**Kick-off: surgical arm cart for hip and knee implants**

Orthopaedic surgeons need help to saw, burr and ream bone exactly to plan. We will build a six-axis arm on a wheeled cart. The surgeon holds the handpiece and moves it; the arm follows, and resists when the cutter meets the planned boundary.

Volume is 300 a year. This is a premium product: performance and safety come before cost.

**Targets**
- Payload 3 kg, with its centre of mass up to 60 mm from the mounting face.
- At full payload, hold a 30 N sideways push, 150 mm out from that face, for a few seconds.
- Reach 650 mm out from the arm's upright axis, at heights from 950 to 1,300 mm, on either side of the cart.
- Hand force to move the tool: 10 N at most.
- Tool position known to 0.5 mm.
- Ready to roll: at most 750 mm wide, 1,150 mm long, 1,700 mm high and 450 kg.
- Stands firm in surgery. IEC 60601-1 applies: no tipping at 10° when rolled or 5° in use, and moving gaps under 8 mm or at least 25 mm.
- 230 V, 1,200 W, from a detachable C13 lead. A short mains failure must not interrupt surgery.
- After a stop or power loss the arm stays where it is. Staff can then free it from the patient without mains.
- Wiped with disinfectant daily; draped in use.

**Interfaces**
- The handpiece mount exists: a central M10 clamp screw and three 6 mm pins on a 50 mm circle, through the drape.
- Camera, planning station, screen, foot switch, cutter and service computer plug in, and must not be interchangeable.
- The cart carries the tracking array.

We have machining, assembly and test in house, and regular suppliers for castings, forgings, sheet metal, welding, plastics, rubber, printing, gears, electronics and finishing.

The designer's answer:

**What the tool asks of each joint**

The payload weighs 29 N. I put the wrist 370 mm plus 490 mm from the shoulder, with a 115 mm elbow offset. The elbow opens to 119° between the links. With the upper arm rolled 135°, which swings the forearm downward, the wrist's greatest level distance from the shoulder axis is √(708² + 264²) = 756 mm.

The payload's centre lies 29 + 60 = 89 mm off the forearm's axis, which can put it 66 mm further out. The shoulder joint, J2, then carries 29.4 × 0.822 = 24 N m of payload. The links add about 48 N m, on estimated masses. Roll of the upper arm (J3) and the elbow (J4) each carry about 28 N m. Forearm roll (J5) carries 29 × 0.089 = 2.6 N m. The 30 N push adds up to 26 N m at J2, 15 N m at J4 and 5.4 N m at J5.

**An arm that folds over its own shoulder**

A column lift with level links would keep weight off the rotary joints. But the surgeon would have to raise the whole arm against a lift with 350 mm of travel, so the lift needs full balancing as well as a light drive. I choose a jointed arm whose first three axes meet in one point, 1,205 mm above the floor.

For transport the upper arm points back over the cart and the forearm folds forward, 20° above it. With an in-line elbow, the forearm's axis would pass 370 × tan 20° = 135 mm above the shoulder, inside its 163 mm high cover. The 115 mm offset lifts it to about 257 mm. Stowed height is about 1,535 mm.

**Light to the hand, without backlash**

A 100:1 strain wave gear multiplies rotor inertia by 10,000; a ratio of 25 multiplies it by 625. A planetary gear at 25:1 with 3 arcminutes of play moves a tool at 0.8 m by 0.7 mm, within which the motor can't resist at the boundary.

So each joint has a brushless motor whose small capstan winds tungsten cables onto a large drum. Two cables pull each way against two others. All are pinned or anchored at both ends, so nothing relies on friction.

| Joint | Ratio | Rated / limited peak, N m |
|---|---|---|
| J1 turn | 21.2 | 48 / 100 |
| J2 lift | 24.9 | 57 / 100 |
| J3 upper-arm roll | 14.4 | 33 / 60 |
| J4 elbow | 30.0 | 36 / 55 |
| J5 forearm roll | 10.0 | 4.0 / 10 |
| J6 wrist | 8.1 | 3.2 / 9 |

Rated torque is motor torque × ratio × 0.95. One cable stage won't do at J4: the same motor and drum give a ratio of 10.4, so 12 N m against 28. It gets two.

Each cable is tightened to 1.1 × peak ÷ (4 × drum radius), so no return run goes slack. On J1 that is 190 N. At the peak the pulling cable bears 190 + 172 = 362 N, just under half of its 735 N breaking load.

**Balancing the shoulder**

Four steel plates, 13.7 kg together, sit 131 mm behind the pivot and take back 17.6 N m. The J3 motor, also behind it, takes a little more. About 53 N m is left, against 57 rated. Without the plates J2 would be overloaded. Springs would be lighter, but would put a second stretched element beside the cables.

**Stiff links from aluminium**

Fork, elbow, shoulder and forearm are milled from 6061 blocks. At 300 a year this avoids casting patterns, and bearing seats come from the same machine. The forearm's nose is a channel with 4 mm walls; a bonded 3 mm lid closes it and raises its twisting stiffness about fortyfold on paper. Two webs do the same for the upper-arm fork.

J1 turns in two 100 × 125 mm bearings, 147 mm apart between centres. An overturning moment of 100 N m loads each with 680 N, against 18.3 kN static capacity. Their size leaves a 60 mm bore for the wiring.

**Knowing where the tool is**

Each motor has an encoder, and each joint a 20-bit ring encoder beyond the cables. One step at 800 mm is 0.005 mm. The joint encoder sees cable stretch; disagreement between the two reveals a slack or broken cable. Force is set from motor current, without a load cell.

**A cart that rolls, then stands**

The base is a 50 mm steel plate of about 160 kg. It is ballast, and carries the frame, the heavy mains units, the castors and the lift. A welded tube frame carries the arm's seat. Four twin-wheel castors roll the cart. A foot pump then pushes down three feet, which find the floor without rocking, and takes the castors off it.

With the arm out over the nearest edge between feet, the centre of mass stays about 95 mm inside. At an estimated height of 0.5 m, a 5° slope uses 44 mm.

**Skins and finger gaps**

Arm covers and dome are 3 mm ABS, injection moulded in aluminium tools: they have bosses and grooves, and the volume doesn't need steel tools. The cart's panels are too large for that at 300 a year, so they are formed from 4 mm sheet. Panels around the mains units are ABS V0. Rubber bellows close the elbow. A trough under the upper arm shuts off the J2 drive and is shaped to leave 25 mm for a finger.

**Stopping, holding and letting go**

Every motor has a spring-applied brake. At J2 it holds 5 × 24.9 = 124 N m against 53. The stop button closes the brakes while the amplifiers still hold the arm; power goes 0.3 s later. A separate 24 V battery opens all brakes while a release button is held, as a second person bears the arm.

Mains passes through an isolation transformer and a 1.5 kVA battery unit. Each socket has its own keying.

**Wiring through turning joints**

Cables rise through the J1 bore, loop behind the shoulder, and run through J3, round the J4 pin and through J5. J1 twists them most: 125° over 390 mm is 320° a metre, within the 360° rating. The cutter's cable stays outside, where it can be changed.

**Assembly and service**

The base hangs by lifting eyes while castors and lift go on. Transformer and battery unit, frame, filled shelves, J1 and turret follow, then the shoulder with the upper arm, and the elbow with the forearm. Motors are complete bench-built units with plugs. Drive cables are wound after their joint is assembled, and slit tensioning screws slip over them. Most covers come last and open with small hand keys; two rear screws release each side panel.

**Check against the brief**

- Payload: to be tested. On estimated masses every joint stays within its rating, but J2 by only about 4 N m, so the links must be weighed.
- 30 N push: met by calculation. J2, J4 and J5 come closest, at about 80% of their peaks.
- Reach: met, at least 725 mm against 650 mm, at both heights and on both sides. J1 stops at ±125° from straight back, so the arm can't point straight ahead.
- Hand force and 0.5 mm: to be tested. Friction also blurs force taken from current.
- Width: met, 544 mm over the panels and about 650 mm with castors swung out; 750 mm is allowed.
- Length: met, about 1,000 mm from pedal to raised array post, of 1,150 mm.
- Height: met, about 1,535 mm of 1,700 mm.
- Mass: met, 395 kg estimated, of 450 kg.
- Standing firm and tipping: to be tested. By estimate, about 50 mm is left on a 5° slope. When rolled, a 10° slope uses 88 mm of the 160 mm or more out to the castors.
- Finger gaps: missed at the trough, the others to be tested. The trough has no reserve over 25 mm, so it must be deepened by its tolerances, at the cost of room for the J2 drive. The sum of those tolerances, and how far the J2 sector must give way, are still to be worked out.
- 1,200 W: exceeded on ratings, to be tested. Supply ratings add up to 1,300 W, though they shouldn't peak together. The computer must still be set to slow the arm's fast moves to stay under 1,200 W, losses included, but never to cut the current that holds it. The test must include a 30 N push with the cutter at full power.
- Mains failure: provided, to be tested.
- Holding: provided with new drive cables, to be tested. Over the cart's life it is missed, as nothing yet sets when worn cables are replaced.
- Release: missed as it stands, and still to be tested. Pressed before anyone has hold of the arm, the release button drops it onto the patient. A second button on the forearm, in series, must be held too. It needs two more wires through the joints; if one breaks, no brake opens, so the release must be tried before each operation. Still to be worked out are the button's place in the forearm's cover and a way for the wires, which bear the brakes' 3.5 A, through the J3 bush, where six cables already share 22 mm.
- Wiping and draping: closed covers, to be tested with the disinfectants.
- C13 lead: met, by a C14 inlet.
- Mount: not shown. The flange has the M10 thread and three 6 mm holes on a 50 mm circle, but their size is held only to ±0.1 mm, so the pins may jam or rattle. The holes' fit and position must be set from the handpiece's pins and the drape.
- Sockets and array: met. The six sockets differ in contacts and keyways, and a jointed post carries the array.
- Cost: not costed.

Capstans are only about 18 cable diameters across, which keeps the drives small but wears the cables. They need retightening at each service. The brakes hold the arm through them, so if they part it falls. A bending test on these capstans, at each joint's pull, must set when all are replaced, which makes service dearer.

The model that follows has neither the second release button nor the deeper trough yet. Both, the cables' life and the fit of the mount's pins hold up its release.

design.py (build123d, millimetres) builds the pieces and their assembly, and ends with product, the parts list, where each made piece names the folder of its shop programs. Its other words: bodies: what moves as one, the first standing still; joins: how the copies of a body hold; joints: a tree, each at 0 in the pose drawn; couples: gears, screws, belts and cables; cables: drawn only; order: each copy with the way it comes from, and how far; show: about six seconds of the product at work; bends: pressed aside as the other moves; yearly: how many are made in a year; spec: the ratings, loads, sizes and flows of such a product; drives: what moves each axis; tools: tool points with their payload; tolerances: datums, sizes and fits that matter, by piece. Part 1 of 5:

FILE: design.py
"""Six-axis, cable-driven orthopaedic surgical arm on its cart, stowed, with a bare tool flange."""

import math
from bisect import bisect
from functools import cache, partial
from itertools import accumulate

from build123d import *


# ---------------------------------------------------------------- axes
SHOULDER_Z = 1205  # J1, J2 and J3 meet here
UPPER_ARM = 370  # J2 to J4
ELBOW_OFFSET = 115  # J4 to the forearm's axis
FOREARM = 490  # J4 to J6, along the forearm
UPPER_SEAM, FOREARM_SEAM, SEAM_GAP = 125, 80, 2  # where the covers of J3 and J5 part
TURN, LIFT, FOLD = 0, 0, 20  # stowed: J1 from straight back, upper arm above level, angle between the two links

# Link frames: X along the link, Y up, Z along its hinge.
TURRET = Pos(0, 0, SHOULDER_Z) * Rot(0, 0, TURN) * Plane((0, 0, 0), (-1, 0, 0), (0, 1, 0)).location
SHOULDER = TURRET * Rot(0, 0, LIFT)
ELBOW = SHOULDER * Pos(UPPER_ARM, 0, 0) * Rot(0, 180, 0) * Rot(0, 0, FOLD)
FORE = ELBOW * Pos(0, ELBOW_OFFSET, 0)

# ---------------------------------------------------------------- sculpted bodies
SHELL = 3  # wall of the moulded covers
DRAFT = 1.5


def polar(r, angle):
    return r * math.cos(math.radians(angle)), r * math.sin(math.radians(angle))


def half_section(x, y0, y1, high, n, slope):
    """Half an outline across X, from y0 to y1 on the parting and `high` above it. n: 2 an ellipse, 6 nearly square; slope: the draft."""
    y, half = (y0 + y1) / 2, (y1 - y0) / 2
    lean = min(slope * high, 0.6 * half)
    turns = [k * math.pi / 400 for k in range(401)]
    rise = [abs(math.sin(t)) ** (2 / n) if 0 < k < 400 else 0 for k, t in enumerate(turns)]
    fine = [Vector(x, y + (half - lean * r) * math.copysign(abs(math.cos(t)) ** (2 / n), math.cos(t)), high * r) for t, r in zip(turns, rise)]
    run = [0, *accumulate((b - a).length for a, b in zip(fine, fine[1:]))]
    spots = [(bisect(run, s := run[-1] * k / 16) - 1, s) for k in range(1, 16)]
    points = [fine[0], *(fine[i] + (fine[i + 1] - fine[i]) * ((s - run[i]) / (run[i + 1] - run[i])) for i, s in spots), fine[-1]]
    ways = [Vector(0, -lean, way * high).normalized() * (run[-1] / 16) for way in (1, -1)]
    return Wire([Edge.make_spline(points, ways, parameters=list(range(17)), scale=False), Edge.make_line((x, y0, 0), (x, y1, 0))])


def even(rows, count):
    """Rows at even steps, on curves that pass through the given ones and never overshoot them."""
    steps = [math.hypot(b[0] - a[0], max(abs(v - u) for u, v in zip(a[1:4], b[1:4]))) for a, b in zip(rows, rows[1:])]
    rates = [[(v - u) / h for u, v in zip(a, b)] for a, b, h in zip(rows, rows[1:], steps)]
    slopes = [rates[0], *([2 * p * q / (p + q) if p * q > 0 else 0 for p, q in zip(a, b)] for a, b in zip(rates, rates[1:])), rates[-1]]
    out = []
    for i in range(count):
        s, k = i * sum(steps) / (count - 1), 0
        while k < len(steps) - 1 and s > steps[k]:
            s, k = s - steps[k], k + 1
        t, h = s / steps[k], steps[k]
        out.append([(1 + 2 * t) * (1 - t) ** 2 * a + t * (1 - t) ** 2 * h * p + t * t * (3 - 2 * t) * b + t * t * (t - 1) * h * q for a, b, p, q in zip(rows[k], rows[k + 1], slopes[k], slopes[k + 1])])
    return out


def rounded(row, depth, how):
    """Rows that close an end over depth: a "dome", or a barrel about "y" or "z"."""
    x, y0, y1, high, n = row
    y, out = (y0 + y1) / 2, []
    for f in (0.12, 0.2, 0.3, 0.4, 0.5, 0.6, 0.7, 0.8, 0.87, 0.93, 0.97, 0.99, 1):
        fy, fz = {"dome": (f, f), "y": (1, f), "z": (f, 1 - (1 - f) ** 4 * 1.3)}[how]
        out.append((x + depth * (1 - math.sqrt(1 - f * f)), y + (y0 - y) * fy, y + (y1 - y) * fy, high * fz, n))
    return out


def hull(rows, wall=0.0, start=None, end=None, count=30, at=Plane.XY):
    """Half a smooth body along X, above z = 0, through rows (x, y0, y1, height, n). With wall: the room in it, which runs on below the parting."""
    if wall:
        slope = lambda k, i: (rows[min(k + 1, len(rows) - 1)][i] - rows[max(k - 1, 0)][i]) / (rows[min(k + 1, len(rows) - 1)][0] - rows[max(k - 1, 0)][0])
        rows = [(r[0], *(r[i] + way * wall * math.hypot(1, slope(k, i)) + (i == 3) for i, way in ((1, 1), (2, -1), (3, -1))), r[4]) for k, r in enumerate(rows)]
    for way, how in ((1, start), (-1, end)):
        first, rest = (rows[0], rows[1:]) if way > 0 else (rows[-1], rows[-2::-1])
        first = (first[0] + way * (wall if how else -bool(wall)), *first[1:])
        rows = ((rounded(first, way * (how[0] - wall), how[1]) if how else [first]) + list(rest))[::way]
    rows = even(rows, count)
    near = [(rows[max(k - 1, 0)], rows[min(k + 1, len(rows) - 1)]) for k in range(len(rows))]
    steep = [min(math.hypot(1, max(abs(b[1] - a[1]), abs(b[2] - a[2])) / (b[0] - a[0])), 4) for a, b in near]
    return Solid.make_loft([at * Pos(0, 0, -bool(wall)) * half_section(*r, math.tan(math.radians(DRAFT)) * s) for r, s in zip(rows, steep)])


def faired(poles, steps):
    """Points on the cubic B-spline of these poles, from the first to the last."""
    poles = [poles[0] * 2 - poles[1], *poles, poles[-1] * 2 - poles[-2]]
    blend = lambda p, t: (p[0] * (1 - t) ** 3 + p[1] * (3 * t ** 3 - 6 * t * t + 4) + p[2] * (3 * t * (1 + t - t * t) + 1) + p[3] * t ** 3) / 6
    return [blend(poles[i:i + 4], k / steps) for i in range(len(poles) - 3) for k in range(steps)] + [poles[-2]]


def inset_net(net, depth):
    """A net of points, moved by depth along its normals."""
    def moved(i, j):
        along = net[min(i + 1, len(net) - 1)][j] - net[max(i - 1, 0)][j]
        up = net[i][min(j + 1, len(net[0]) - 1)] - net[i][max(j - 1, 0)]
        return net[i][j] - along.cross(up).normalized() * depth
    return [[moved(i, j) for j in range(len(net[0]))] for i in range(len(net))]


def through(points):
    return Edge.make_spline(points, parameters=list(range(len(points))))


def lined(sections, wall):
    """Flat sections, each a chain of arcs of points, moved in their planes until they lie `wall` under the skin. Creases are mitred, and both ends run on below the parting."""
    out = []
    for before, arcs, after in zip(sections[:1] + sections, sections, sections[1:] + sections[-1:]):
        first, last, middle = arcs[0][0], arcs[-1][-1], arcs[len(arcs) // 2]
        normal, moves = (middle[len(middle) // 2] - first).cross(last - first).normalized(), []
        for a, arc, b in zip(before, arcs, after):
            ways = [arc[1] * 4 - arc[0] * 3 - arc[2], *(q - p for p, q in zip(arc, arc[2:])), arc[-1] * 3 - arc[-2] * 4 + arc[-3]]
            inward = [normal.cross(way).normalized() for way in ways]
            moves.append([e * (wall / abs(e.dot((q - p).cross(way).normalized()))) for e, way, p, q in zip(inward, ways, a, b)])
        below = lambda move: Vector(move.X, move.Y, -1)
        mitres = [below(moves[0][0]), *((p[-1] + q[0]) / (1 + p[-1].normalized().dot(q[0].normalized())) for p, q in zip(moves, moves[1:])), below(moves[-1][-1])]
        fade = lambda k: max(1 - k / 5, 0) ** 2
        out.append([[p + move + (start - row[0]) * fade(k) + (end - row[-1]) * fade(len(arc) - 1 - k) for k, (p, move) in enumerate(zip(arc, row))] for arc, row, start, end in zip(arcs, moves, mitres, mitres[1:])])
    return out


def half_wire(arcs):
    return Wire([*map(through, arcs), Edge.make_line(arcs[-1][-1], arcs[0][0])])


def creased_section(x, top, bottom, *side, slant=0):
    """Half an outline across X, of arcs that meet in creases. side: y and z of a crease, the rise of the arc to the next, that one's y and z, and so on.
    The first and the last arc leave the parting with draft. slant: how far the section leans along X for each mm of y."""
    corners = [(top, 0), *zip(side[::3], side[1::3]), (bottom, 0)]
    drafted = lambda y, z: math.atan2(abs(y), z) - math.radians(2 * DRAFT)
    turns = [drafted(top - side[0], side[1]), *(2 * math.atan(2 * rise / math.dist(a, b)) for rise, a, b in zip(side[2::3], corners[1:], corners[2:])), drafted(bottom - side[-2], side[-1])]
    arcs = []
    for a, b, turn in zip(corners, corners[1:], turns):
        chord = Vector(*b) - Vector(*a)
        points = (Vector(*a) + chord.rotate(Axis.Z, math.degrees(turn * (k / 6 - 1))) * (math.sin(turn * k / 6) / math.sin(turn)) for k in range(7))
        arcs.append([Vector(x + slant * p.X, p.X, p.Y) for p in points])
    return arcs


def round_row(x, r, *angles):
    """A row that is a circle, with its creases at these angles from the top."""
    rises = [r - polar(r, (b - a) / 2)[0] for a, b in zip(angles, angles[1:])]
    return (x, r, -r, *[v for angle, rise in zip(angles, [*rises, 0]) for v in (*polar(r, angle), rise)][:-1])


def creased(runs, wall=0.0, step=12, slant=lambda x: 0):
    """Half a body along X with creases, through rows for creased_section; where one run of rows ends and the next begins, a crease goes round it.
    Gives a loft for each run, and the last outline. With wall: the room in it."""
    runs = [even(rows, round((rows[-1][0] - rows[0][0]) / step) + 2) for rows in runs]
    rows = [runs[0][0], *(row for run in runs for row in run[1:])]
    sections = [creased_section(*row, slant=slant(row[0])) for row in rows]
    wires = [half_wire(arcs) for arcs in (lined(sections, wall) if wall else sections)]
    ends = [0, *accumulate(len(run) - 1 for run in runs)]
    return [Solid.make_loft(wires[a:b + 1]) for a, b in zip(ends, ends[1:])], wires[-1]


UPRIGHT = Plane((0, 0, 0), (0, 1, 0), (0, 0, 1))  # for a hull whose rows climb along Y; its y is then -X

# Dome, about J2: a bulging cheek, cut by a crowned band that runs over the top; the shoulder swings in its slot.
DOME_FOOT, DOME_LIP_R = -200, 194  # a lip at its foot reaches in over the collar, and keeps fingers out of the seam
DOME_CHEEK = [(-206, -212, 222, 208, 2), (-165, -232, 244, 218, 2.15), (-100, -266, 270, 226, 2.4), (-40, -290, 290, 218, 2.7), (15, -300, 300, 198, 2.9), (62, -300, 300, 169, 3), (108, -300, 300, 130, 3)]
DOME_BAND = {
    -20: [(-222, -235), (-228, -135), (-240, -40), (-212, 62), (-124, 140), (0, 170), (108, 128), (182, 22), (219, -100), (232, -235)],
    50: [(-218, -235), (-224, -135), (-232, -44), (-199, 48), (-113, 121), (0, 148), (99, 109), (172, 13), (212, -102), (228, -235)],
    120: [(-208, -235), (-212, -138), (-206, -54), (-160, 20), (-85, 76), (0, 97), (76, 70), (146, -8), (194, -110), (217, -235)],
    180: [(-188, -235), (-184, -150), (-165, -82), (-125, -22), (-66, 24), (0, 40), (62, 17), (118, -45), (165, -128), (194, -235)],
    240: [(-146, -235), (-136, -172), (-116, -122), (-87, -80), (-46, -48), (0, -38), (45, -51), (86, -92), (122, -155), (152, -235)]}
SLOT_HALF, SLOT_FALL = 121, 6.5  # under the arm the slot's floor falls toward its lip, and leaves 25 for a finger in every pose
SLOT_FRONT, SLOT_REAR = [(-40, -2), (-22, 87)], [(-100, -2), (-78, 69), (-35, 101), (10, 116)]  # y, z on its floor
# Shoulder: flat sides under a vaulted roof, which climbs to a peak, where the back cuts it off. Its chin is round.
SHOULDER_ROWS = [(-240, 212, -112, 168, 88, 10, -90, 84), (-170, 205, -113, 158, 96, 11, -90, 91), (-132, 199, -113, 150, 101, 11, -90, 95), (-60, 184, -114, 128, 107, 12, -90, 96), (0, 163, -110, 105, 109, 14, -84, 92),
                 (40, 139, -104, 83, 102, 16, -76, 86), (75, 110, -96, 62, 84, 18, -64, 75), (100, 88, -87, 49, 71, 17, -54, 67), round_row(UPPER_SEAM + 3, 77, 56, 126)]
SHOULDER_BACK = [(-130, -276, 208, 135, 3), (-60, -276, 220, 135, 3), (0, -276, 224, 134, 3), (70, -276, 213, 133, 3), (135, -276, 185, 135, 2.9), (200, -276, 153, 142, 3.4), (230, -276, 136, 146, 3.7)]
CHIN_ROWS = [(-60, -114, 172, 115, 3), (0, -108, 156, 115, 3), (40, -102, 137, 111, 2.8), (75, -96, 109, 98, 2.4), (100, -87, 87, 85, 2.1), (UPPER_SEAM + 3, -77, 77, 77, 2)]
# Upper arm: a crease climbs its side from the seam toward the elbow.
UPPER_ROWS = [round_row(UPPER_SEAM - 2, 76, 92, 130), (160, 81, -76, 21, 79, 4, -50, 65), (205, 87, -75, 46, 79, 2, -52, 70), (255, 86, -74, 55, 76, 1.5, -52, 70), (305, 83, -71, 57, 72, 1.5, -50, 67), (355, 78, -68, 56, 68, 1.5, -48, 65)]
# Elbow: one skin round the slot of its handle. Each station runs from the slot's edge (x, y) to the outline (x, y); then how far in from each of the two the skin rolls over, and how full the outer roll is.
ELBOW_STATIONS = [(-72, 207, -80, 239, 14, 14, 2), (-26, 210, -22, 241, 14, 14, 2), (10, 200, 28, 223, 14, 15, 2), (27, 186, 66, 193, 17, 20, 2), (22, 175, 97, 156, 22, 40, 2.1), (12, 172, 108, 115, 26, 70, 2.1),
                  (3, 171, 88, 76, 28, 74, 2.1), (-6, 171, 70, 42, 28, 56, 3), (-14, 170, 75, -8, 28, 50, 4.5), (-22, 170, 57, -51, 28, 46, 5), (-32, 169, 19, -73, 28, 38, 5), (-44, 167, -24, -72, 28, 38, 5),
                  (-58, 164, -61, -46, 28, 46, 4.6), (-74, 159, -75, 2, 28, 50, 3.6), (-91, 150, -104, 25, 27, 46, 2.4), (-108, 135, -144, 46, 24, 42, 2), (-126, 120, -172, 80, 20, 30, 2),
                  (-146, 126, -184, 124, 16, 19, 2), (-145, 159, -172, 176, 14, 15, 2), (-114, 190, -134, 216, 14, 14, 2)]
ELBOW_CROWN, ELBOW_HALF, HANDLE_HALF, ELBOW_SPREAD = (5, 55), 81, 16, (150, 128, 260)  # its side is widest there, and falls off to the handle over these lengths: along x, up and down
EAR_IN, EAR_OUT = 62, 78
# Forearm: a root with flat sides and chamfers, which a slanted, hollow step takes down to the flat nose.
STEP_X, STEP_SLANT, STEP_FADE = 306, -0.3, 120
STEP_ROW = (STEP_X, 54, -58, 51, 28, 2.5, 30, 52, 1.5, -26, 53, 3, -53, 26)
FOREARM_ROOT = [round_row(FOREARM_SEAM - 2, 52, 27, 63, 117, 153), (115, 55, -58, 50, 25, 2, 25, 53, 3, -27, 54, 2, -52, 27), (165, 56, -63, 52, 26, 2, 25, 55, 1.5, -30, 56, 2, -57, 28), (250, 56, -63, 52, 27, 2, 27, 55, 1.5, -30, 56, 2, -57, 28), STEP_ROW]
FOREARM_NOSE = [STEP_ROW, (318, 53, -42, 50.5, 28, 3, 34, 47, 1.3, -18, 47, 2.6, -38, 28), (334, 52.5, -28, 50, 28, 3.2, 36, 44, 1.1, -11, 44, 2.3, -25, 30), (356, 52, -19, 50, 28, 3.3, 38, 42, 1, -8, 42, 2, -17, 33),
                (390, 52, -17, 50, 28, 3.3, 38, 41, 1, -7, 41, 2, -15, 33), (FOREARM, 51, -17, 49, 28, 3.3, 37, 40, 1, -7, 40, 2, -15, 32)]
GRIP_X, GRIP_LONG, GRIP_R, GRIP_AT = 200, 120, 20, [(29, 31), (-32, 33)]  # four oval grip ridges, on the chamfers; y and z of their axes


def dome_band(wall):
    """The crowned band, lofted across the dome through its side outlines."""
    net = [faired_outline([Vector(x, y, z) for x, y in line]) for z, line in DOME_BAND.items()]
    net = [[Vector(p.X + (q.X - p.X) * f, p.Y + (q.Y - p.Y) * f, p.Z) for p, q in zip(row, moved) for f in [wall ** 2 / math.hypot(q.X - p.X, q.Y - p.Y) ** 2 if wall else 0]] for row, moved in zip(net, inset_net(net, wall))]
    return Solid.make_loft([Wire([through(row), Edge.make_line(row[0], row[-1])]) for row in net])


def faired_outline(points):
    curve = Edge.make_spline(points)
    return [curve.position_at(k / 24) for k in range(25)]


def elbow_side(x, y):
    """Half the elbow's width there, before its edges roll over."""
    (long, up, down), dx, dy = ELBOW_SPREAD, x - ELBOW_CROWN[0], y - ELBOW_CROWN[1]
    return HANDLE_HALF + (ELBOW_HALF - HANDLE_HALF) * math.exp(-math.hypot(dx / long, dy / (up if dy > 0 else down)) ** 4)


def elbow_section(slot, rim, rolls, count=30):
    long, (inner, outer, n) = (rim - slot).length, rolls
    roll = lambda s, wide, n: (1 - max(1 - s / wide, 0) ** n) ** (1 / n)
    fine = []
    for k in range(401):
        s = long * math.sin(math.pi / 2 * math.sin(k * math.pi / 800) ** 2) ** 2
        z = elbow_side(*tuple(slot + (rim - slot) * (s / long))[:2]) * roll(s, inner, 2.2) * roll(max(long - s, 0), outer, n) * (0 < k < 400)
        fine.append(slot + (rim - slot) * ((s + math.tan(math.radians(2 * DRAFT)) * z * (1 - 2 * s / long)) / long) + Vector(0, 0, z))
    run = [0, *accumulate((b - a).length for a, b in zip(fine, fine[1:]))]
    spots = [(bisect(run, s := run[-1] * k / count) - 1, s) for k in range(1, count)]
    return [[fine[0], *(fine[i] + (fine[i + 1] - fine[i]) * ((s - run[i]) / (run[i + 1] - run[i])) for i, s in spots), fine[-1]]]


def grip_ridges(wall):
    with BuildPart() as ridges:
        for y, z in GRIP_AT:
            with BuildSketch(Plane((GRIP_X, y, z), (1, 0, 0), (0, z, -y))):
                Ellipse(GRIP_LONG - 2 * wall, GRIP_R - wall)
                split(bisect_by=Plane.XZ, keep=Keep.BOTTOM)
            revolve(axis=Axis((0, y, z), (1, 0, 0)))
    return ridges.part


@cache
def dome_body(wall=0):
    return hull(DOME_CHEEK, wall, count=14, at=UPRIGHT) & dome_band(wall)


def trough_section(floor, wall=0, draft=0):
    """Half the slot on one side of J2, grown by wall."""
    edge, up = Edge.make_spline([*floor, (60, SLOT_HALF)], [(0.05, 1), polar(1, draft)]), Vector(*polar(190, draft))
    if wall:
        edge = Edge.make_spline([edge @ (k / 10) + Vector(0, 0, wall).cross(edge % (k / 10)) for k in range(11)])
    top = edge @ 1 + up
    return Plane.YZ * Face(Wire([edge, *Wire.make_polygon([edge @ 1, top, (top.X, (edge @ 0).Y), edge @ 0], close=False).edges()]))


def trough(floor, way, fall=0, wall=0, draft=0):
    return Solid.extrude(trough_section(floor, wall, draft), Vector(*polar(300 * way, -fall)))


def dome_slot():
    return trough(SLOT_FRONT, -1).fuse(trough(SLOT_REAR, 1, SLOT_FALL))


@cache
def shoulder_body(wall=0):
    (roofed,), _ = creased([SHOULDER_ROWS], wall)
    return roofed & hull(SHOULDER_BACK, wall, count=14, at=Plane((0, 0, -2), (0, 1, 0), (0, 0, 1)))


@cache
def chin_body(wall=0):
    return hull(CHIN_ROWS, wall, count=18)


@cache
def upper_body(wall=0):
    (body,), _ = creased([UPPER_ROWS], wall, 16)
    return body


@cache
def elbow_body(wall=0, steps=4):
    ring = [*ELBOW_STATIONS[-2:], *ELBOW_STATIONS, *ELBOW_STATIONS[:3]]
    slots, rims, rolls = (faired([Vector(*row[a:b]) for row in ring], steps)[2 * steps - 1:1 - 2 * steps] for a, b in ((0, 2), (2, 4), (4, 7)))
    sections = [elbow_section(*station) for station in zip(slots, rims, rolls)]
    wires = [half_wire(arcs) for arcs in (lined(sections, wall) if wall else sections)[1:-2]]
    return Solid.make_loft(wires[-2 * steps:] + wires[:2 * steps + 1]).fuse(Solid.make_loft(wires[2 * steps:1 - 2 * steps]))


@cache
def forearm_body(wall=0):
    (root, nose), end = creased([FOREARM_ROOT, FOREARM_NOSE], wall, 10, lambda x: STEP_SLANT * math.cos(math.pi / 2 * min(abs(x - STEP_X) / STEP_FADE, 1)) ** 2)
    tip = Solid.revolve(Face(end), 90, Axis((FOREARM, 0, -bool(wall)), (0, 1, 0)))
    return root.fuse(nose).fuse(tip).fuse(grip_ridges(wall))


# Cart. Stations round its left half from the front: x, y of the upper wall, x, y of the lower wall, height of the white panels' edge,
# height of the deck at the collar, and the angle round the collar.
PANEL = 4  # wall of the formed panels
BLUE = PANEL + 1  # the blue panels lie this far under the white ones' face
COLLAR_R, COLLAR_TOP, WAIST, SKIRT_TOP, SEAM_Y = 212, 1002, 7, 180, 140
CART = [(286, 0, 286, 0, 836, 936, 0), (285, 60, 285, 60, 834, 934, 13), (280, 120, 280, 120, 830, 929, 25), (268, 170, 268, 170, 830, 924, 35), (238, 213, 238, 213, 840, 923, 44),
        (184, 239, 184, 239, 858, 928, 54), (102, 256, 102, 256, 887, 941, 69), (0, 268, 0, 268, 912, 952, 90), (-110, 272, -115, 272, 935, 960, 109), (-230, 272, -245, 272, 950, 962, 124),
        (-340, 272, -375, 272, 950, 962, 135), (-428, 272, -478, 272, 950, 962, 143), (-484, 266, -548, 260, 950, 962, 149), (-508, 240, -586, 224, 950, 962, 154), (-513, 192, -600, 172, 950, 962, 160),
        (-515, 130, -605, 115, 950, 962, 166), (-516, 65, -607, 58, 950, 962, 173), (-516, 0, -607, 0, 950, 962, 180)]
BULGE = (160, 250, 340, 380, 480, 530, 630)  # heights on the wall; the lower wall leans in between the fourth and the fifth
SIDE_EDGE = [(-530, 947), (-250, 946), (-100, 936), (0, 920), (100, 895), (175, 864), (226, 830), (256, 785), (268, 710), (273, 560), (280, 400)]


def meridian(x, y, x_low, y_low, edge, deck, angle):
    """Poles from the skirt up the wall, over the shoulder and the deck, and up the collar, which is waisted at its front quarters."""
    wall, collar = Vector(x, y), Vector(*polar(COLLAR_R, angle))
    span, drop, waist = (collar - wall).length, deck - edge - 12, WAIST * math.sin(math.radians(2 * min(angle, 90))) ** 2
    inner, outer = (span - min(30, 0.15 * span) - 0.16 * drop, deck - 0.3 * drop), (min(34, 0.34 * span), edge + 12 + 14 * drop / span)
    over = [(0, edge - 65), (0, edge - 21 - 0.1 * drop), (min(14, 0.14 * span), edge), outer, *(tuple(a + (b - a) * f for a, b in zip(outer, inner)) for f in (0.22, 0.5, 0.78)), inner,
            (span - 0.5 - 0.06 * drop + waist, deck + 0.1 * drop), (span + 0.4 + waist, 985 - waist), (span + 1.8 - waist, COLLAR_TOP + 30)]
    return [Vector(*((x_low, y_low) if k < 4 else (x, y)), z) for k, z in enumerate(BULGE)] + [wall + (collar - wall) * (s / span) + Vector(0, 0, z) for s, z in over]


@cache
def cart_net(depth):
    """Meridians of the cart's skin, depth under the white face, from the front centre round the left to the rear centre, and two beyond each."""
    if depth:
        return inset_net(cart_net(0), depth)
    rows = [faired(meridian(*row), 3) for row in CART]
    flipped = lambda row: [Vector(p.X, -p.Y, p.Z) for p in row]
    rows = [flipped(rows[2]), flipped(rows[1]), *rows, flipped(rows[-2]), flipped(rows[-3])]
    return [list(row) for row in zip(*(faired(list(ring), 3) for ring in zip(*rows)))][4:-4]


def cart_line(depth, k):
    """Meridian k, three to a station; those under 0 and past the last lie on the right side."""
    top = 3 * (len(CART) - 1)
    row = cart_net(depth)[2 + (-k if k < 0 else 2 * top - k if k > top else k)]
    return row if 0 <= k <= top else [Vector(p.X, -p.Y, p.Z) for p in row]


def cart_wall(outer, inner, first, last, low=0, high=None):
    """The skin between two depths, from one station to another."""
    wires = []
    for k in range(round(3 * first), round(3 * last) + 1):
        a, b = cart_line(outer, k)[low:high], cart_line(inner, k)[low:high]
        if k in (round(3 * first), round(3 * last)):  # the ends are flat, and are trimmed off
            normal = (a[-1] - a[0]).cross(b[0] - a[0]).normalized()
            a, b = ([p - normal * (p - a[0]).dot(normal) for p in row] for row in (a, b))
        wires.append(Wire([through(a), Edge.make_line(a[-1], b[-1]), through(b[::-1]), Edge.make_line(b[0], a[0])]))
    return Solid.make_loft(wires)


def cart_body(depth, first, last):
    """A sector of the cart, solid up to `depth` under its white face, from one station to another."""
    wires = []
    for k in range(3 * first, 3 * last + 1):
        row = cart_line(depth, k)
        top, foot = (Vector(row[-1].X, row[-1].Y).normalized() * 50 + Vector(0, 0, p.Z) for p in (row[-1], row[0]))
        if k in (3 * first, 3 * last):
            normal = (top - foot).cross(row[0] - foot).normalized()
            row = [p - normal * (p - foot).dot(normal) for p in row]
        wires.append(Wire([through(row), *(Edge.make_line(a, b) for a, b in ((row[-1], top), (top, foot), (foot, row[0])))]))
    return Solid.make_loft(wires)


def block(x0, x1, y0, y1, z0, z1):
    return Solid.make_box(x1 - x0, y1 - y0, z1 - z0, Plane((x0, y0, z0)))


# ---------------------------------------------------------------- features that many pieces share
PITCH = {3: 0.5, 4: 0.7, 5: 0.8, 6: 1, 8: 1.25, 10: 1.5, 12: 1.75, 16: 2}
CLEAR = {3: 3.4, 4: 4.5, 5: 5.5, 6: 6.6, 8: 9, 10: 11}
HEAD = {3: 5.5, 4: 7, 5: 8.5, 6: 10, 8: 13, 10: 16}
FACING = {"+X": Rot(0, 90, 0), "-X": Rot(0, -90, 0), "+Y": Rot(-90, 0, 0), "-Y": Rot(90, 0, 0), "+Z": Rot(0, 0, 0), "-Z": Rot(180, 0, 0)}
UP, DOWN = (Align.CENTER, Align.CENTER, Align.MIN), (Align.CENTER, Align.CENTER, Align.MAX)
SLIP, EASY, TIGHT = 0.02, 0.05, 0.005  # on the radius: the play of a small and of a large pilot in their bores, and the interference of a bearing seat
SLIDE, DOWEL_PLAY = 0.01, 0.02  # on the radius of a bearing ring that must slide; on the diameter of a dowel, in the piece that it locates
SNUG, STOP_PRESS = 0.002, 0.02  # interference: on the radius of a miniature bearing's journal; on the diameter of a stop pin that only its hole holds


def spots(face, at, points):
    """Places on the face that looks toward `face`, each with its z pointing out; a point is the two other coordinates, in the order x, y, z."""
    k = "XYZ".index(face[1])
    return [Pos(*p[:k], at, *p[k:]) * FACING[face] for p in points]


def circle(r, count, first=0, centre=(0, 0)):
    return [(centre[0] + x, centre[1] + y) for x, y in (polar(r, first + 360 * k / count) for k in range(count))]


def corners(a, b, centre=(0, 0)):
    return [(centre[0] + i * a, centre[1] + j * b) for i in (1, -1) for j in (1, -1)]


def both_sides(points):
    """An outline from its half at y > 0."""
    return [*points, *((p[0], -p[1], *p[2:]) for p in reversed(points) if p[1])]


def left_and_right(points):
    """An outline from its half at x > 0."""
    return [*points, *((-p[0], *p[1:]) for p in reversed(points) if p[0])]


def outline(points, plane=Plane.XY):
    """A face through corners (u, v) or (u, v, radius)."""
    ends, edges = [], []
    for before, corner, after in zip(points[-1:] + points[:-1], points, points[1:] + points[:1]):
        c, r = Vector(*corner[:2]), corner[2] if len(corner) > 2 else 0
        a, b = ((Vector(*p[:2]) - c).normalized() for p in (before, after))
        half = math.radians(a.get_angle(b)) / 2
        ends.append((c + a * (r / math.tan(half)), c + b * (r / math.tan(half))))
        edges.append([Edge.make_three_point_arc(ends[-1][0], c + (a + b).normalized() * (r / math.sin(half) - r), ends[-1][1])] if r else [])
    lines = [[Edge.make_line(p[1], q[0])] if (p[1] - q[0]).length > 1e-6 else [] for p, q in zip(ends, ends[1:] + ends[:1])]
    return plane * Face(Wire([e for arc, line in zip(edges, lines) for e in arc + line]))


def lathe(points):
    """The half section of a turned piece, through corners (r, z) or (r, z, chamfer)."""
    out = []
    for before, corner, after in zip(points[-1:] + points[:-1], points, points[1:] + points[:1]):
        c = Vector(*corner[:2])
        out += [tuple(c + (Vector(*p[:2]) - c).normalized() * corner[2])[:2] for p in (before, after)] if len(corner) > 2 else [corner]
    return outline(out, Plane.XZ)


def along_z(face, low, high, taper=0, mode=Mode.ADD):
    extrude(Pos(0, 0, low) * face, high - low, dir=(0, 0, 1), taper=taper, mode=mode)


def bore(places, d, depth):
    with Locations(*places):
        Cylinder(d / 2, depth, align=DOWN, mode=Mode.SUBTRACT)


def seat(places, d, depth):
    """A fitting bore with a lead-in."""
    bore(places, d, depth)
    with Locations(*places):
        Cone(d / 2, d / 2 + 0.4, 0.4, align=DOWN, mode=Mode.SUBTRACT)


def bearing_seat(places, kind):
    _, outer, wide = BEARINGS[kind]
    seat(places, outer - 2 * TIGHT, wide)


def clearance(places, size, depth, sunk=0):
    bore(places, CLEAR[size], depth)
    if sunk:
        bore(places, HEAD[size] + (0.5 if size < 5 else 1), sunk)


def countersunk(places, size, depth):
    """For ISO 10642, whose head then lies 0.1 deep."""
    clearance(places, size, depth)
    with Locations(*places):
        Cone(CLEAR[size] / 2, 1.12 * size + 0.1, 1.12 * size + 0.1 - CLEAR[size] / 2, align=DOWN, mode=Mode.SUBTRACT)


def tapped(places, size, grip, through=False):
    """Threads that take `grip` of a screw, or go through a wall that thick."""
    bore(places, size, grip if through else grip + 2 * PITCH[size])
    if not through:
        bore(places, size - PITCH[size], grip + 4 * PITCH[size])


def arc_slot(r, width, first, last, centre=(0, 0)):
    """A slot with round ends along an arc."""
    at = lambda radius, angle: Vector(*polar(radius, angle)) + Vector(*centre)
    cap = lambda angle, way: at(r, angle) + Vector(*polar(width / 2, angle + 90 * way))
    a, b, mid = r + width / 2, r - width / 2, (first + last) / 2
    return Face(Wire([Edge.make_three_point_arc(*p) for p in ((at(a, first), at(a, mid), at(a, last)), (at(a, last), cap(last, 1), at(b, last)), (at(b, last), at(b, mid), at(b, first)), (at(b, first), cap(first, -1), at(a, first)))]))


def rounded_box(x0, x1, y0, y1, r, plane=Plane.XY):
    return outline([(x0, y0, r), (x1, y0, r), (x1, y1, r), (x0, y1, r)], plane)


def mirrored(part, plane):
    with BuildPart() as other:
        add(part.mirror(plane))
    return other.part


# ---------------------------------------------------------------- standard parts
@cache
def make_cap_screw(size, length):
    """ISO 4762."""
    with BuildPart() as screw:
        revolve(lathe([(0, -length), (size / 2, -length, 0.12 * size), (size / 2, 0), (HEAD[size] / 2, 0), (HEAD[size] / 2, size, 0.09 * size), (0, size)]), Axis.Z)
        along_z(outline(circle(0.47 * size, 6)), 0.45 * size, size, mode=Mode.SUBTRACT)
    return screw.part


@cache
def make_flat_screw(size, length):
    """ISO 10642."""
    with BuildPart() as screw:
        revolve(lathe([(0, -length), (size / 2, -length, 0.4), (size / 2, -0.62 * size), (1.12 * size, 0), (0, 0)]), Axis.Z)
        along_z(outline(circle(0.36 * size, 6)), -0.44 * size, 0, mode=Mode.SUBTRACT)
    return screw.part


@cache
def make_tapping_screw(length):
    with BuildPart() as screw:
        revolve(lathe([(0, -length), (0.3, -length), (1.45, 2.3 - length), (1.45, 0), (2.75, 0), (2.75, 1.4), (1.8, 2.4), (0, 2.4)]), Axis.Z)
        along_z(outline(circle(1.2, 4)), 1.2, 2.4, mode=Mode.SUBTRACT)
    return screw.part


@cache
def make_ring(inner, outer, high):
    """Dowels, washers, magnets, pads and encoder rings."""
    with BuildPart() as ring:
        edge = min(0.3, high / 4)
        revolve(lathe([(inner / 2, 0), (outer / 2, 0, edge), (outer / 2, high, edge), (inner / 2, high)]), Axis.Z)
    return ring.part


@cache
def make_diamond_pin(d, length, head):
    """Its head is relieved along x, toward the round dowel, so that both go in although their distance strays. Its shank is 0.02 over size."""
    tip, waist = 2 * d / 3, 0.38 * d
    with BuildPart() as pin:
        revolve(lathe([(0, 0), (d / 2 + 0.01, 0, 0.3), (d / 2 + 0.01, length - head - 0.5), (d / 2, length - head), (d / 2, length, 0.5), (0, length)]), Axis.Z)
        for s in (1, -1):
            along_z(outline([(0, tip), (s * waist, 0), (0, -tip), (s * tip, -tip), (s * tip, tip)]), length - head, length, mode=Mode.SUBTRACT)
    return pin.part


@cache
def make_standoff(size, length):
    """Hexagon standoff, tapped at the top, with a stud below."""
    with BuildPart() as standoff:
        along_z(outline(circle(HEAD[size] * 0.577, 6)), 0, length)
        Cylinder(size / 2, size + 3, align=DOWN)
        bore([Pos(0, 0, length)], size, min(12, length - 1))
    return standoff.part


@cache
def make_key(wide, length):
    """DIN 6885 A, lying along z."""
    with BuildPart() as key:
        extrude(rounded_box(-wide / 2, wide / 2, -length / 2, length / 2, wide / 2, Plane.XZ), wide, dir=(0, 1, 0))
    return key.part


BEARINGS = {"6003": (17, 35, 10), "6001": (12, 28, 8), "6902": (15, 28, 7), "6901": (12, 24, 6), "6800": (10, 19, 5), "688": (8, 16, 5), "6005": (25, 47, 12), "6805": (25, 37, 7), "6804": (20, 32, 7), "6900": (10, 22, 6),
            "100x125": (100, 125, 13), "60x78": (60, 78, 10), "40x52": (40, 52, 7)}
THIN_SECTION = {"100x125": (18.3, 142, 165), "60x78": (11.4, 49, 55), "40x52": (3.4, 15, 17)}  # static kN, grams of the two rings


def ring_shoulder(kind):
    """Radius of the inner ring's rim."""
    d, outer, _ = BEARINGS[kind]
    return (d + 0.32 * (outer - d)) / 2


def pressed_seat(kind):
    """Radius and band of a journal that takes its ring pressed on. Up to a bore of 10 it is js5, as more would use up the bearing's play."""
    d = BEARINGS[kind][0]
    return (d / 2 + SNUG, "js5") if d <= 10 else (d / 2 + TIGHT, "js6")


def journal(kind, end, shoulder):
    """Corners of a shaft through two bearings: only the seat at its shoulder is pressed, and both rings slide over the rest."""
    d, _, wide = BEARINGS[kind]
    return [(d / 2 - SLIDE, end, 0.6), (d / 2 - SLIDE, shoulder - wide - 1), (d / 2 + TIGHT, shoulder - wide), (d / 2 + TIGHT, shoulder)]


@cache
def make_bearing_inner(kind):
    d, _, wide = BEARINGS[kind]
    with BuildPart() as ring:
        revolve(lathe([(d / 2, 0, 0.3), (ring_shoulder(kind), 0), (ring_shoulder(kind), wide), (d / 2, wide, 0.3)]), Axis.Z)
    return ring.part


@cache
def make_bearing_outer(kind):
    """The outer ring, with the balls and seals as one."""
    d, outer, wide = BEARINGS[kind]
    lip, gap = (outer + d) / 2 - ring_shoulder(kind), ring_shoulder(kind) + 0.03
    with BuildPart() as ring:
        revolve(lathe([(gap, 0.3), (lip, 0.3), (lip, 0), (outer / 2, 0, 0.3), (outer / 2, wide, 0.3), (lip, wide), (lip, wide - 0.3), (gap, wide - 0.3)]), Axis.Z)
    return ring.part


READER_SCREWS = [(8, 9), (8, -9)]


@cache
def make_encoder_reader():
    """Sensing face at x = 0, foot on z = 0, and a keyed socket in its back."""
    with BuildPart() as reader:
        along_z(rounded_box(0, 14, -13, 13, 3), 0, 8)
        clearance(spots("+Z", 8, READER_SCREWS), 3, 8, sunk=3.2)
        extrude(outline(left_and_right([(3.5, 2), (4.5, 6)]), Plane.YZ.offset(11)), 3, dir=(1, 0, 0), mode=Mode.SUBTRACT)
    return reader.part


def reader_holes(place):
    return [place * p for p in spots("+Z", 0, READER_SCREWS)]


STOP_PIN, BUFFER_D, BUFFER_HIGH, SHIM = 10, 20, 12, 0.5  # a stop is a steel pin in a polyurethane sleeve
CABLE_GAP = 1.8  # between a capstan and its drum, in diameters of the cable
LIGHT_CABLE, MEDIUM_CABLE, HEAVY_CABLE, J4_CABLE = 0.45, 0.6, 0.7, 1  # these break at about 300, 540, 735 and 1500 N
# For each cable: the thread of its tensioner, the lead of its capstan's groove, and the pin that is swaged across its inner end.
FITTINGS = {LIGHT_CABLE: (3, 0.55, 1.5), MEDIUM_CABLE: (3, 0.7, 2), HEAVY_CABLE: (4, 0.8, 2), J4_CABLE: (5, 1.2, 2.5)}
NOSE, NOTCH, NOTCH_R = 15, 7, 4.2  # a nose's radius, in diameters of its cable; a notch's depth under the chord, and its corner


def slit_width(size):
    return (size + 1) / 5


@cache
def make_tensioner(size):
    """Hollow set screw, slit down one side so that it slips over the cable. The cable's ball seats on the floor of its socket, under the key."""
    with BuildPart() as screw:
        revolve(lathe([(slit_width(size) / 2, -size - 2), (size / 2, -size - 2, 0.3), (size / 2, 0), (slit_width(size) / 2, 0)]), Axis.Z)
        along_z(outline(circle(0.29 * size, 6)), -size, 0, mode=Mode.SUBTRACT)
        add(block(-size, 0, -0.45 * slit_width(size), 0.45 * slit_width(size), -size - 2, 0), mode=Mode.SUBTRACT)
    return screw.part


class Anchors:
    """The four ball ends in a drum, two each way round. A cable is laid from outside into a slit, leaves the track over a round nose, and runs straight along a chord
    through its tensioner, which is backed out to tighten it: by 6, 8 or 10 at each end. chords: the angles of their middles; mouth: where the thread begins, from there.
    A large drum is notched at the mouths, a small one spot-faced. The capstans' grooves are right-handed, so the two ends of a pair change places where the drive isn't crossed."""

    def __init__(self, r, cable, low, high, chords, mouth, depth=6, notched=True, crossed=True, heights=None):
        self.r, self.low, self.high, self.mouth, self.notched = r, low, high, mouth, notched
        self.size, self.floor, self.nose = FITTINGS[cable][0], r - depth, NOSE * cable
        self.slit, self.thread, self.spot = slit_width(self.size), 3 * self.size + 2, self.size + 0.5
        edge = max((high - low) / 8, self.size / 2 + (1 if notched else 1.5))
        heights = heights or [low + edge + (high - low - 2 * edge) * k / 3 for k in range(4)]
        self.ends = [(chords[side], (1, -1)[side], z) for side, z in zip((0, 1, 0, 1) if crossed else (1, 0, 1, 0), heights)]
        self.mouths = [Rot(0, 0, angle) * Pos(self.floor + cable / 2, way * mouth, z) * FACING["+Y" if way > 0 else "-Y"] for angle, way, z in self.ends]
        self.bend = math.degrees(math.acos((self.floor - self.nose) / (r + 0.03 - self.nose)))
        self.straight = -polar(r + 0.03 - self.nose, self.bend)[1], mouth + 1 if notched else self.rim(self.floor)

    def rim(self, x):
        return math.sqrt(self.r ** 2 - x ** 2) + 1

    def cut(self):
        tangent, (first, last), under = self.nose * math.tan(math.radians(self.bend / 2)), self.straight, self.floor - NOTCH
        start = Vector(self.floor, first - tangent) + Vector(*polar(tangent + 1, -90 - self.bend))
        slit = [(start.X, start.Y), (self.floor, first - tangent, self.nose), (self.floor, last), (self.r + 2, last), (self.r + 2, start.Y)]
        notch = [(under, self.mouth, NOTCH_R), (under, self.rim(under)), (self.r + 2, self.rim(under)), (self.r + 2, self.mouth)]
        for angle, way, z in self.ends:
            face = lambda points: Rot(0, 0, angle) * outline([(x, way * y, *r) for x, y, *r in points])
            along_z(face(slit), z - self.slit / 2, z + self.slit / 2, mode=Mode.SUBTRACT)
            if self.notched:
                along_z(face(notch), self.low, self.high, mode=Mode.SUBTRACT)
        if not self.notched:
            bore([p * Pos(0, 0, self.r) for p in self.mouths], self.spot, self.r)
        tapped(self.mouths, self.size, self.thread - 2 * PITCH[self.size])


def pin_holes(cable, r, first, last):
    """Across a capstan, at both ends and the middle of its track; the middle one takes a pin from each side."""
    bore(spots("+Y", r, [(0, z) for z in (first, (first + last) / 2, last)]), FITTINGS[cable][2], 2 * r)


def pair_heights(first, last, off):
    """Each pair of cables leaves its capstan halfway between its pins at mid range."""
    return [first + (last - first) * part + way * off for part in (0.25, 0.75) for way in (-1, 1)]


@cache
def make_drive_cable(d, capstan, drum, apart, low, high, span=360):
    """Four tungsten cables, two each way, from a capstan at x = apart to a drum at the origin. Each is pinned in the capstan and anchored in the drum, so that nothing rests on friction.
    The turns that the range doesn't use, a turn and a half at least, stay in the groove, the same number at each pin. Square in section, drawn as closed loops, and their turns as a sleeve."""
    with BuildPart() as cable:
        for z in pair_heights(low, high, 0.6 * d):
            with BuildSketch(Plane.XY.offset(z - d / 2)):
                for grow, mode in ((d, Mode.ADD), (0, Mode.SUBTRACT)):
                    if apart > capstan + drum + 2 * d:
                        lean = math.degrees(math.acos((drum - capstan) / apart))
                        big = [Vector(*polar(drum + grow, a)) for a in (lean, 180, -lean)]
                        small = [Vector(apart, 0) + Vector(*polar(capstan + grow, a)) for a in (-lean, 0, lean)]
                        add(Face(Wire([Edge.make_three_point_arc(*big), Edge.make_line(big[2], small[0]), Edge.make_three_point_arc(*small), Edge.make_line(small[2], big[0])])), mode=mode)
                    else:
                        Circle(drum + grow, mode=mode)
                if span < 360:
                    add(outline([(0, 0), polar(2 * drum, -span / 2), polar(2 * drum, span / 2)]), mode=Mode.INTERSECT)
            extrude(amount=d)
        with Locations((apart, 0, low + 0.5)):
            Cylinder(capstan + d, high - low - 1, align=UP)
            Cylinder(capstan, high - low - 1, align=UP, mode=Mode.SUBTRACT)
    return cable.part


# ---------------------------------------------------------------- motor units, three sizes
SPRING_GAP, SPRING_HIGH, SPRING_SHEET = 1.2, 1.4, 0.3  # the wave washer behind the rear bearing: 1.4 high when free, so that it presses over the whole stack's tolerance
ENCODER_SHAFT, ENCODER_FLANGE, ENCODER_HIGH = 6, 1.5, 9
CAPSTAN_END, LEAD_WIDE, LEAD_DEEP = 2, 12, 8  # a capstan beyond its last pin; the notch by which the stator's leads leave
BRACKET, BRACKET_FACE, BRACKET_HALF, BRACKET_GAP, BRACKET_HIGH, BRACKET_HOLE, SOCKET_HIGH = 1.5, 31.5, 24, 30.6, 13.5, 32, 9  # the socket's bracket: sheet, its ears' face from the axis, their reach, distance and height
PLUG_LONG, PLUG_WIDE, PLUG_HIGH, PLUG_FLANGE, PLUG_POST, PLUG_SCREWS, SOCKET_FLANGE, SOCKET_TAILS = 32, 11, 16, 3, 5, [(19.5, 0), (-19.5, 0)], 5, 4


class Motor:
    """Mounting face on z = 0, the capstan below it, brake, encoder and socket on top. track: the depths of the capstan's first and last pin."""

    def __init__(self, **sizes):
        self.__dict__.update(sizes)
        self.r, self.cap_screws = self.stator / 2 + 8, circle(self.stator / 2 + 4, 4, 45)
        self.stack_z = self.wall + 1.5 + self.coil
        self.top = self.stack_z + self.stack + self.coil + 4.5
        self.brake_z = self.top + self.cap
        self.encoder_z = self.brake_z + self.brake_long
        self.spring_z = self.brake_z - 1.5 - SPRING_GAP
        self.rear_z = self.spring_z - BEARINGS[self.rear][2]
        self.feet, self.brake_screws = circle(self.foot_r, 4, 45), circle(self.brake_pcd / 2, 3, 90)
        self.bracket_at = Pos(0, 0, self.encoder_z + ENCODER_FLANGE)
        self.socket_at = self.bracket_at * Pos(0, -BRACKET_FACE, SOCKET_HIGH) * FACING["-Y"]
        self.plug_at = self.socket_at * Pos(0, 0, PLUG_POST)
        self.key_at = Pos(0, self.hub_bore / 2 - 0.6 * self.key, self.brake_z + self.hub_long / 2)


LARGE = Motor(stator=85, stack=23, coil=5.5, gap_d=63, rotor_bore=51, rated=2.4, peak=6.7, grams=(291, 174, 191), front="6003", rear="6001", wall=9, cap=8, pilot=44, foot_r=32, foot=5, foot_long=16, plate=12, capstan=13, track=(15.5, 39.5),
              cable=HEAVY_CABLE, brake=5, brake_d=83.5, brake_long=20, brake_pcd=76, brake_screw=(4, 30), disc=4, hub=24, hub_bore=11, hub_long=12, key=4, key_long=10, brake_grams=(600, 70))
MEDIUM = Motor(stator=70, stack=18, coil=5, gap_d=51, rotor_bore=40, rated=1.25, peak=3.5, grams=(161, 113, 113), front="6902", rear="6901", wall=7, cap=7, pilot=36, foot_r=27, foot=4, foot_long=10, plate=8, capstan=11, track=(5.5, 25.5),
               cable=MEDIUM_CABLE, brake=2, brake_d=76, brake_long=32, brake_pcd=66, brake_screw=(4, 40), disc=5.5, hub=18, hub_bore=10, hub_long=14, key=3, key_long=10, brake_grams=(597, 53))
SMALL = Motor(stator=50, stack=14, coil=4, gap_d=35, rotor_bore=26, rated=0.42, peak=1.2, grams=(69, 45, 49), front="6800", rear="688", wall=6, cap=6, pilot=26, foot_r=19, foot=3, foot_long=8, plate=6, capstan=8, track=(8.5, 21.5),
              cable=LIGHT_CABLE, brake=1.2, brake_d=54, brake_long=16, brake_pcd=46, brake_screw=(3, 25), disc=3, hub=10.5, hub_bore=6, hub_long=8, key=2, key_long=6, brake_grams=(200, 15))


def motor_seat(place, m):
    """Pilot bore and sunk screw holes in the plate that carries a motor."""
    back = place * Pos(0, 0, -m.plate) * FACING["-Z"]
    bore([back], m.pilot, m.plate)
    clearance([back * Pos(*p) for p in m.feet], m.foot, m.plate, sunk=m.foot + 0.3)

@cache
def make_motor_housing(m):
    _, outer, wide = BEARINGS[m.front]
    r, lip = m.stator / 2, outer / 2 - 1.5
    with BuildPart() as housing:
        revolve(lathe([(lip, -3), (m.pilot / 2 - SLIP, -3, 0.5), (m.pilot / 2 - SLIP, 0), (m.r, 0, 1), (m.r, m.top, 0.3), (r + 1, m.top, 0.3), (r + 1, m.top - 2.2), (r + 0.03, m.top - 2.2, 0.3), (r + 0.03, m.stack_z),
                       (r - 1, m.stack_z), (r - 1, m.wall), (outer / 2 - TIGHT, m.wall, 0.4), (outer / 2 - TIGHT, -1.5), (lip, -1.5)]), Axis.Z)
        tapped(spots("-Z", 0, m.feet), m.foot, m.wall, through=True)
        tapped(spots("+Z", m.top, m.cap_screws), 3, 13.3 - m.cap)
        add(block(0, m.r, -LEAD_WIDE / 2, LEAD_WIDE / 2, m.top - LEAD_DEEP, m.top), mode=Mode.SUBTRACT)
    return housing.part


def bracket_foot(m):
    x, y = m.brake_screws[2]
    half = max(BRACKET_HALF, round(x) + 4)
    return rounded_box(-half, half, 2 * BRACKET - BRACKET_FACE + 3, round(y) + 5, 3)


@cache
def make_socket_bracket(m):
    """Under two of the brake's screws, with two ears for the socket. It stays within the housing's diameter on the two larger motors, which go in through a bore."""
    root = 2 * BRACKET - BRACKET_FACE
    ear = [(root + 7, 0), (-BRACKET_FACE, 0, 2 * BRACKET), (-BRACKET_FACE, BRACKET_HIGH), (BRACKET - BRACKET_FACE, BRACKET_HIGH), (BRACKET - BRACKET_FACE, BRACKET, BRACKET), (root + 7, BRACKET)]
    with BuildPart() as bracket:
        along_z(bracket_foot(m), 0, BRACKET)
        for first in (BRACKET_GAP / 2, -BRACKET_HALF):
            extrude(outline(ear, Plane.YZ.offset(first)), BRACKET_HALF - BRACKET_GAP / 2, dir=(1, 0, 0))
        bore([Pos(0, 0, BRACKET)], BRACKET_HOLE, BRACKET)
        clearance(spots("+Z", BRACKET, m.brake_screws[1:]), m.brake_screw[0], BRACKET)
        clearance(spots("-Y", -BRACKET_FACE, [(x, SOCKET_HIGH) for x, _ in PLUG_SCREWS]), 3, BRACKET)
    return bracket.part


def plug_nose(play):
    """One corner is cut, as a key."""
    x, y = 13.5 + play, 2 + play
    return outline([(-x, -y), (x, -y), (x, y - 1.5), (x - 1.5, y), (-x, y)])


@cache
def make_motor_socket():
    """Two rows of six signal contacts at 2 beside four power contacts at 3.5; they are crimped to the leads, and click in from behind."""
    back = -BRACKET - SOCKET_FLANGE
    with BuildPart() as socket:
        along_z(rounded_box(-23, 23, -3.75, 3.75, 2), back, -BRACKET)
        along_z(rounded_box(-15, 15, -3.25, 3.25, 1), back - SOCKET_TAILS, PLUG_POST - 0.1)
        along_z(plug_nose(0.1), 0.5, PLUG_POST, mode=Mode.SUBTRACT)
        bore(spots("+Z", -BRACKET, PLUG_SCREWS), 3, SOCKET_FLANGE)
    return socket.part


@cache
def make_motor_plug():
    with BuildPart() as plug:
        along_z(rounded_box(-23, 23, -4, 4, 2), 0, PLUG_FLANGE)
        along_z(rounded_box(-PLUG_LONG / 2, PLUG_LONG / 2, -PLUG_WIDE / 2, PLUG_WIDE / 2, 2), 0, PLUG_HIGH)
        along_z(plug_nose(0), -4, 0)
        clearance(spots("+Z", PLUG_FLANGE, PLUG_SCREWS), 3, PLUG_FLANGE)
    return plug.part


@cache
def make_wave_washer(inner, outer):
    rise = (SPRING_HIGH - SPRING_SHEET) / 2
    edge = lambda d: Edge.make_spline([(*polar(d / 2, a), rise + polar(rise, 3 * a)[0]) for a in range(0, 360, 10)], periodic=True)
    with BuildPart() as washer:
        extrude(Face.make_surface_from_curves(edge(inner), edge(outer)), SPRING_SHEET, dir=(0, 0, 1))
    return washer.part


@cache
def make_motor_cap(m):
    """Steel, as the brake's disc rubs on its back."""
    outer = BEARINGS[m.rear][1] / 2 + SLIDE
    with BuildPart() as cap:
        revolve(lathe([(outer, m.top - 2, 0.4), (m.stator / 2 + 1 - SLIP, m.top - 2, 0.4), (m.stator / 2 + 1 - SLIP, m.top), (m.r, m.top, 0.3), (m.r, m.brake_z, 0.5), (outer - 1.3, m.brake_z), (outer - 1.3, m.brake_z - 1.5), (outer, m.brake_z - 1.5)]), Axis.Z)
        clearance(spots("+Z", m.brake_z, m.cap_screws), 3, m.cap, sunk=3.3)
        tapped(spots("+Z", m.brake_z, m.brake_screws), m.brake_screw[0], m.cap + 2, through=True)
        along_z(rounded_box(m.stator / 2 + 2.5, m.r + 9, -LEAD_WIDE / 2, LEAD_WIDE / 2, 4.2), m.top, m.brake_z, mode=Mode.SUBTRACT)  # the leads rise in it, inside the housing's diameter
    return cap.part


@cache
def make_motor_shaft(m, track, stock=0):
    """Rotor shaft and capstan in one. The capstan is hardened, and its fine helical groove is chased like a thread, and like one isn't drawn. stock: on the journals, for grinding."""
    wide, (front, rear) = BEARINGS[m.front][2], (pressed_seat(kind)[0] + stock for kind in (m.front, m.rear))
    rotor, low, high, end = m.rotor_bore / 2 - SLIP, m.stack_z - 2, m.stack_z + m.stack + 2, m.encoder_z + ENCODER_HIGH - 2
    collar, back, hub = round(ring_shoulder(m.front) - 0.2, 1), round(ring_shoulder(m.rear) - 0.2, 1), m.hub_bore / 2 - 0.01
    tip = track[1] + CAPSTAN_END
    step = [(hub, m.brake_z + m.hub_long + 2, 0.3), (ENCODER_SHAFT / 2 - 0.01, m.brake_z + m.hub_long + 2)] * (m.hub_bore > ENCODER_SHAFT)
    with BuildPart() as shaft:
        revolve(lathe([(0, -tip), (m.capstan / 2, -tip, 0.5), (m.capstan / 2, -3), (front, -3, 0.4), (front, wide - 1.5), (collar, wide - 1.5), (collar, low - 1.5), (rotor + 1.5, low - 1.5), (rotor + 1.5, low), (rotor, low), (rotor, high, 0.5),
                       (back, high), (back, m.rear_z), (rear, m.rear_z), (rear, m.brake_z - 0.5, 0.3), (hub, m.brake_z - 0.5), *step, (ENCODER_SHAFT / 2 - 0.01, end, 0.4), (0, end)]), Axis.Z)
        add(m.key_at * make_key(m.key, m.key_long), mode=Mode.SUBTRACT)
        pin_holes(m.cable, m.capstan / 2, -track[1], -track[0])
    return shaft.part


@cache
def make_stator(m):
    with BuildPart() as stack:
        revolve(lathe([(m.gap_d / 2, 0), (m.stator / 2, 0), (m.stator / 2, m.stack), (m.gap_d / 2, m.stack)]), Axis.Z)
        with PolarLocations(m.gap_d / 2, 18):
            Box(5.4, 1.2, m.stack, align=UP, mode=Mode.SUBTRACT)
    return stack.part


@cache
def make_windings(m):
    inner, outer = m.gap_d / 2 + 1.3, m.stator / 2 - 2
    with BuildPart() as windings:
        revolve(lathe([(inner, 0), (outer, 0), (outer, -m.coil, 1.2), (inner, -m.coil, 1.2)]), Axis.Z)
        revolve(lathe([(inner, m.stack), (outer, m.stack), (outer, m.stack + m.coil, 1.2), (inner, m.stack + m.coil, 1.2)]), Axis.Z)
        with Locations((0, 0, -1)):
            with PolarLocations(m.gap_d / 2 + 1.5, 18):
                Box(2.4, 1.2, m.stack + 2, align=UP)
    return windings.part


@cache
def make_rotor(m):
    with BuildPart() as rotor:
        revolve(lathe([(m.rotor_bore / 2, -2), (m.gap_d / 2 - 0.6, -2), (m.gap_d / 2 - 0.6, m.stack + 2), (m.rotor_bore / 2, m.stack + 2)]), Axis.Z)
    return rotor.part


@cache
def make_brake_body(m):
    """Coil body and armature plate, on three sleeves."""
    with BuildPart() as brake:
        revolve(lathe([(m.hub / 2 + 0.5, m.disc), (m.brake_d / 2 - 0.5, m.disc), (m.brake_d / 2 - 0.5, 1.7 * m.disc), (m.brake_d / 2, 1.7 * m.disc), (m.brake_d / 2, m.brake_long, 0.6), (m.hub / 2 + 0.5, m.brake_long)]), Axis.Z)
        with Locations(*m.brake_screws):
            Cylinder(m.brake_screw[0] - 0.5, m.disc, align=UP)
        bore(spots("+Z", m.brake_long, m.brake_screws), m.brake_screw[0] + 0.3, m.brake_long)
    return brake.part


@cache
def make_brake_disc(m):
    rim = m.brake_pcd / 2 - m.brake_screw[0] - 0.5
    with BuildPart() as disc:
        revolve(lathe([(m.hub_bore / 2, 0.05), (rim, 0.05), (rim, m.disc - 0.05), (m.hub / 2, m.disc - 0.05), (m.hub / 2, m.hub_long), (m.hub_bore / 2, m.hub_long)]), Axis.Z)
        add(block(-m.key / 2, m.key / 2, 0, m.hub_bore / 2 + 0.4 * m.key + 0.2, 0, m.hub_long), mode=Mode.SUBTRACT)
    return disc.part


@cache
def make_motor_encoder(m):
    rim = m.brake_pcd / 2 + 3.5
    with BuildPart() as case:
        revolve(lathe([(4, 0), (rim, 0), (rim, ENCODER_FLANGE), (15, ENCODER_FLANGE), (15, ENCODER_HIGH, 1), (0, ENCODER_HIGH), (0, ENCODER_HIGH - 1.2), (12.5, ENCODER_HIGH - 1.2), (12.5, ENCODER_FLANGE), (4, ENCODER_FLANGE)]), Axis.Z)
        clearance(spots("+Z", ENCODER_FLANGE, m.brake_screws), m.brake_screw[0], ENCODER_FLANGE)
    return case.part


@cache
def make_encoder_disc():
    with BuildPart() as disc:
        revolve(lathe([(ENCODER_SHAFT / 2, 2.5), (12, 2.5), (12, 3.5), (5, 3.5), (5, 7), (ENCODER_SHAFT / 2, 7)]), Axis.Z)
    return disc.part


# ---------------------------------------------------------------- J1, in the cart's frame
FRAME_TOP, TOP_PLATE = 920, 12
J1_PLATE_TOP = FRAME_TOP + LARGE.plate
J1_DRUM_R, J1_RIM = 145, 19
J1_APART = J1_DRUM_R + CABLE_GAP * HEAVY_CABLE + LARGE.capstan / 2
J1_MOTOR, J1_PINS = Pos(-J1_APART, 0, FRAME_TOP) * Rot(180, 0, 0), (14, 44)  # its capstan makes the most turns, and is the longest
J1_LOW, J1_HIGH, J1_HEAD, TURRET_Z = 770, 930, 946, 967  # faces of the bearings, of the spindle and of the drum
J1_FOOT, J1_TRACK = J1_LOW - SHIM, (J1_PLATE_TOP + 1, TURRET_Z - 2)
J1_PLATE_R, J1_BARREL_R, J1_BORE_R = 172, 75, 30
ARM_SEAT, ARM_DOWELS, ARM_DOWEL_HOLE = circle(155, 8, 22.5), circle(155, 2, 90), 8.1
BARREL_SCREWS, SPINDLE_SCREWS, CLAMP_SCREWS = circle(80.5, 6, 30), circle(41, 8, 22.5), circle(40, 4, 45)
J1_RANGE, J1_STOP_R = 125, 114
J1_BUFFERS = spots("+Z", J1_PLATE_TOP, [polar(J1_STOP_R, s * (J1_RANGE + 7.5)) for s in (1, -1)])
J1_READER = Pos(0, 0, J1_LOW) * FACING["-Z"] * Rot(0, 0, 90) * Pos(60.5, 0, 0)
J1_ANCHORS = Anchors(J1_DRUM_R, HEAVY_CABLE, *J1_TRACK, (-32, 32), 4)
J1_MOTOR_SCREWS, ACCESS = [(x - J1_APART, y) for x, y in LARGE.feet], 9.5  # they come out through the drum and the turret plate


def make_j1_plate():
    with BuildPart() as plate:
        rim = [(*polar(J1_PLATE_R / math.cos(math.radians(46)), a), J1_PLATE_R) for a in (-92, 0, 92)]
        along_z(outline([*rim, (-J1_PLATE_R / math.cos(math.radians(42)), 0, 100)]), FRAME_TOP, J1_PLATE_TOP)
        bore(spots("+Z", J1_PLATE_TOP, [(0, 0)]), 2 * J1_BARREL_R, LARGE.plate)
        clearance(spots("+Z", J1_PLATE_TOP, ARM_SEAT), 10, LARGE.plate)
        bore(spots("+Z", J1_PLATE_TOP, ARM_DOWELS), ARM_DOWEL_HOLE, LARGE.plate)
        tapped(spots("+Z", J1_PLATE_TOP, BARREL_SCREWS), 6, LARGE.plate, through=True)
        bore(J1_BUFFERS, STOP_PIN, LARGE.plate)
        motor_seat(J1_MOTOR, LARGE)
    return plate.part
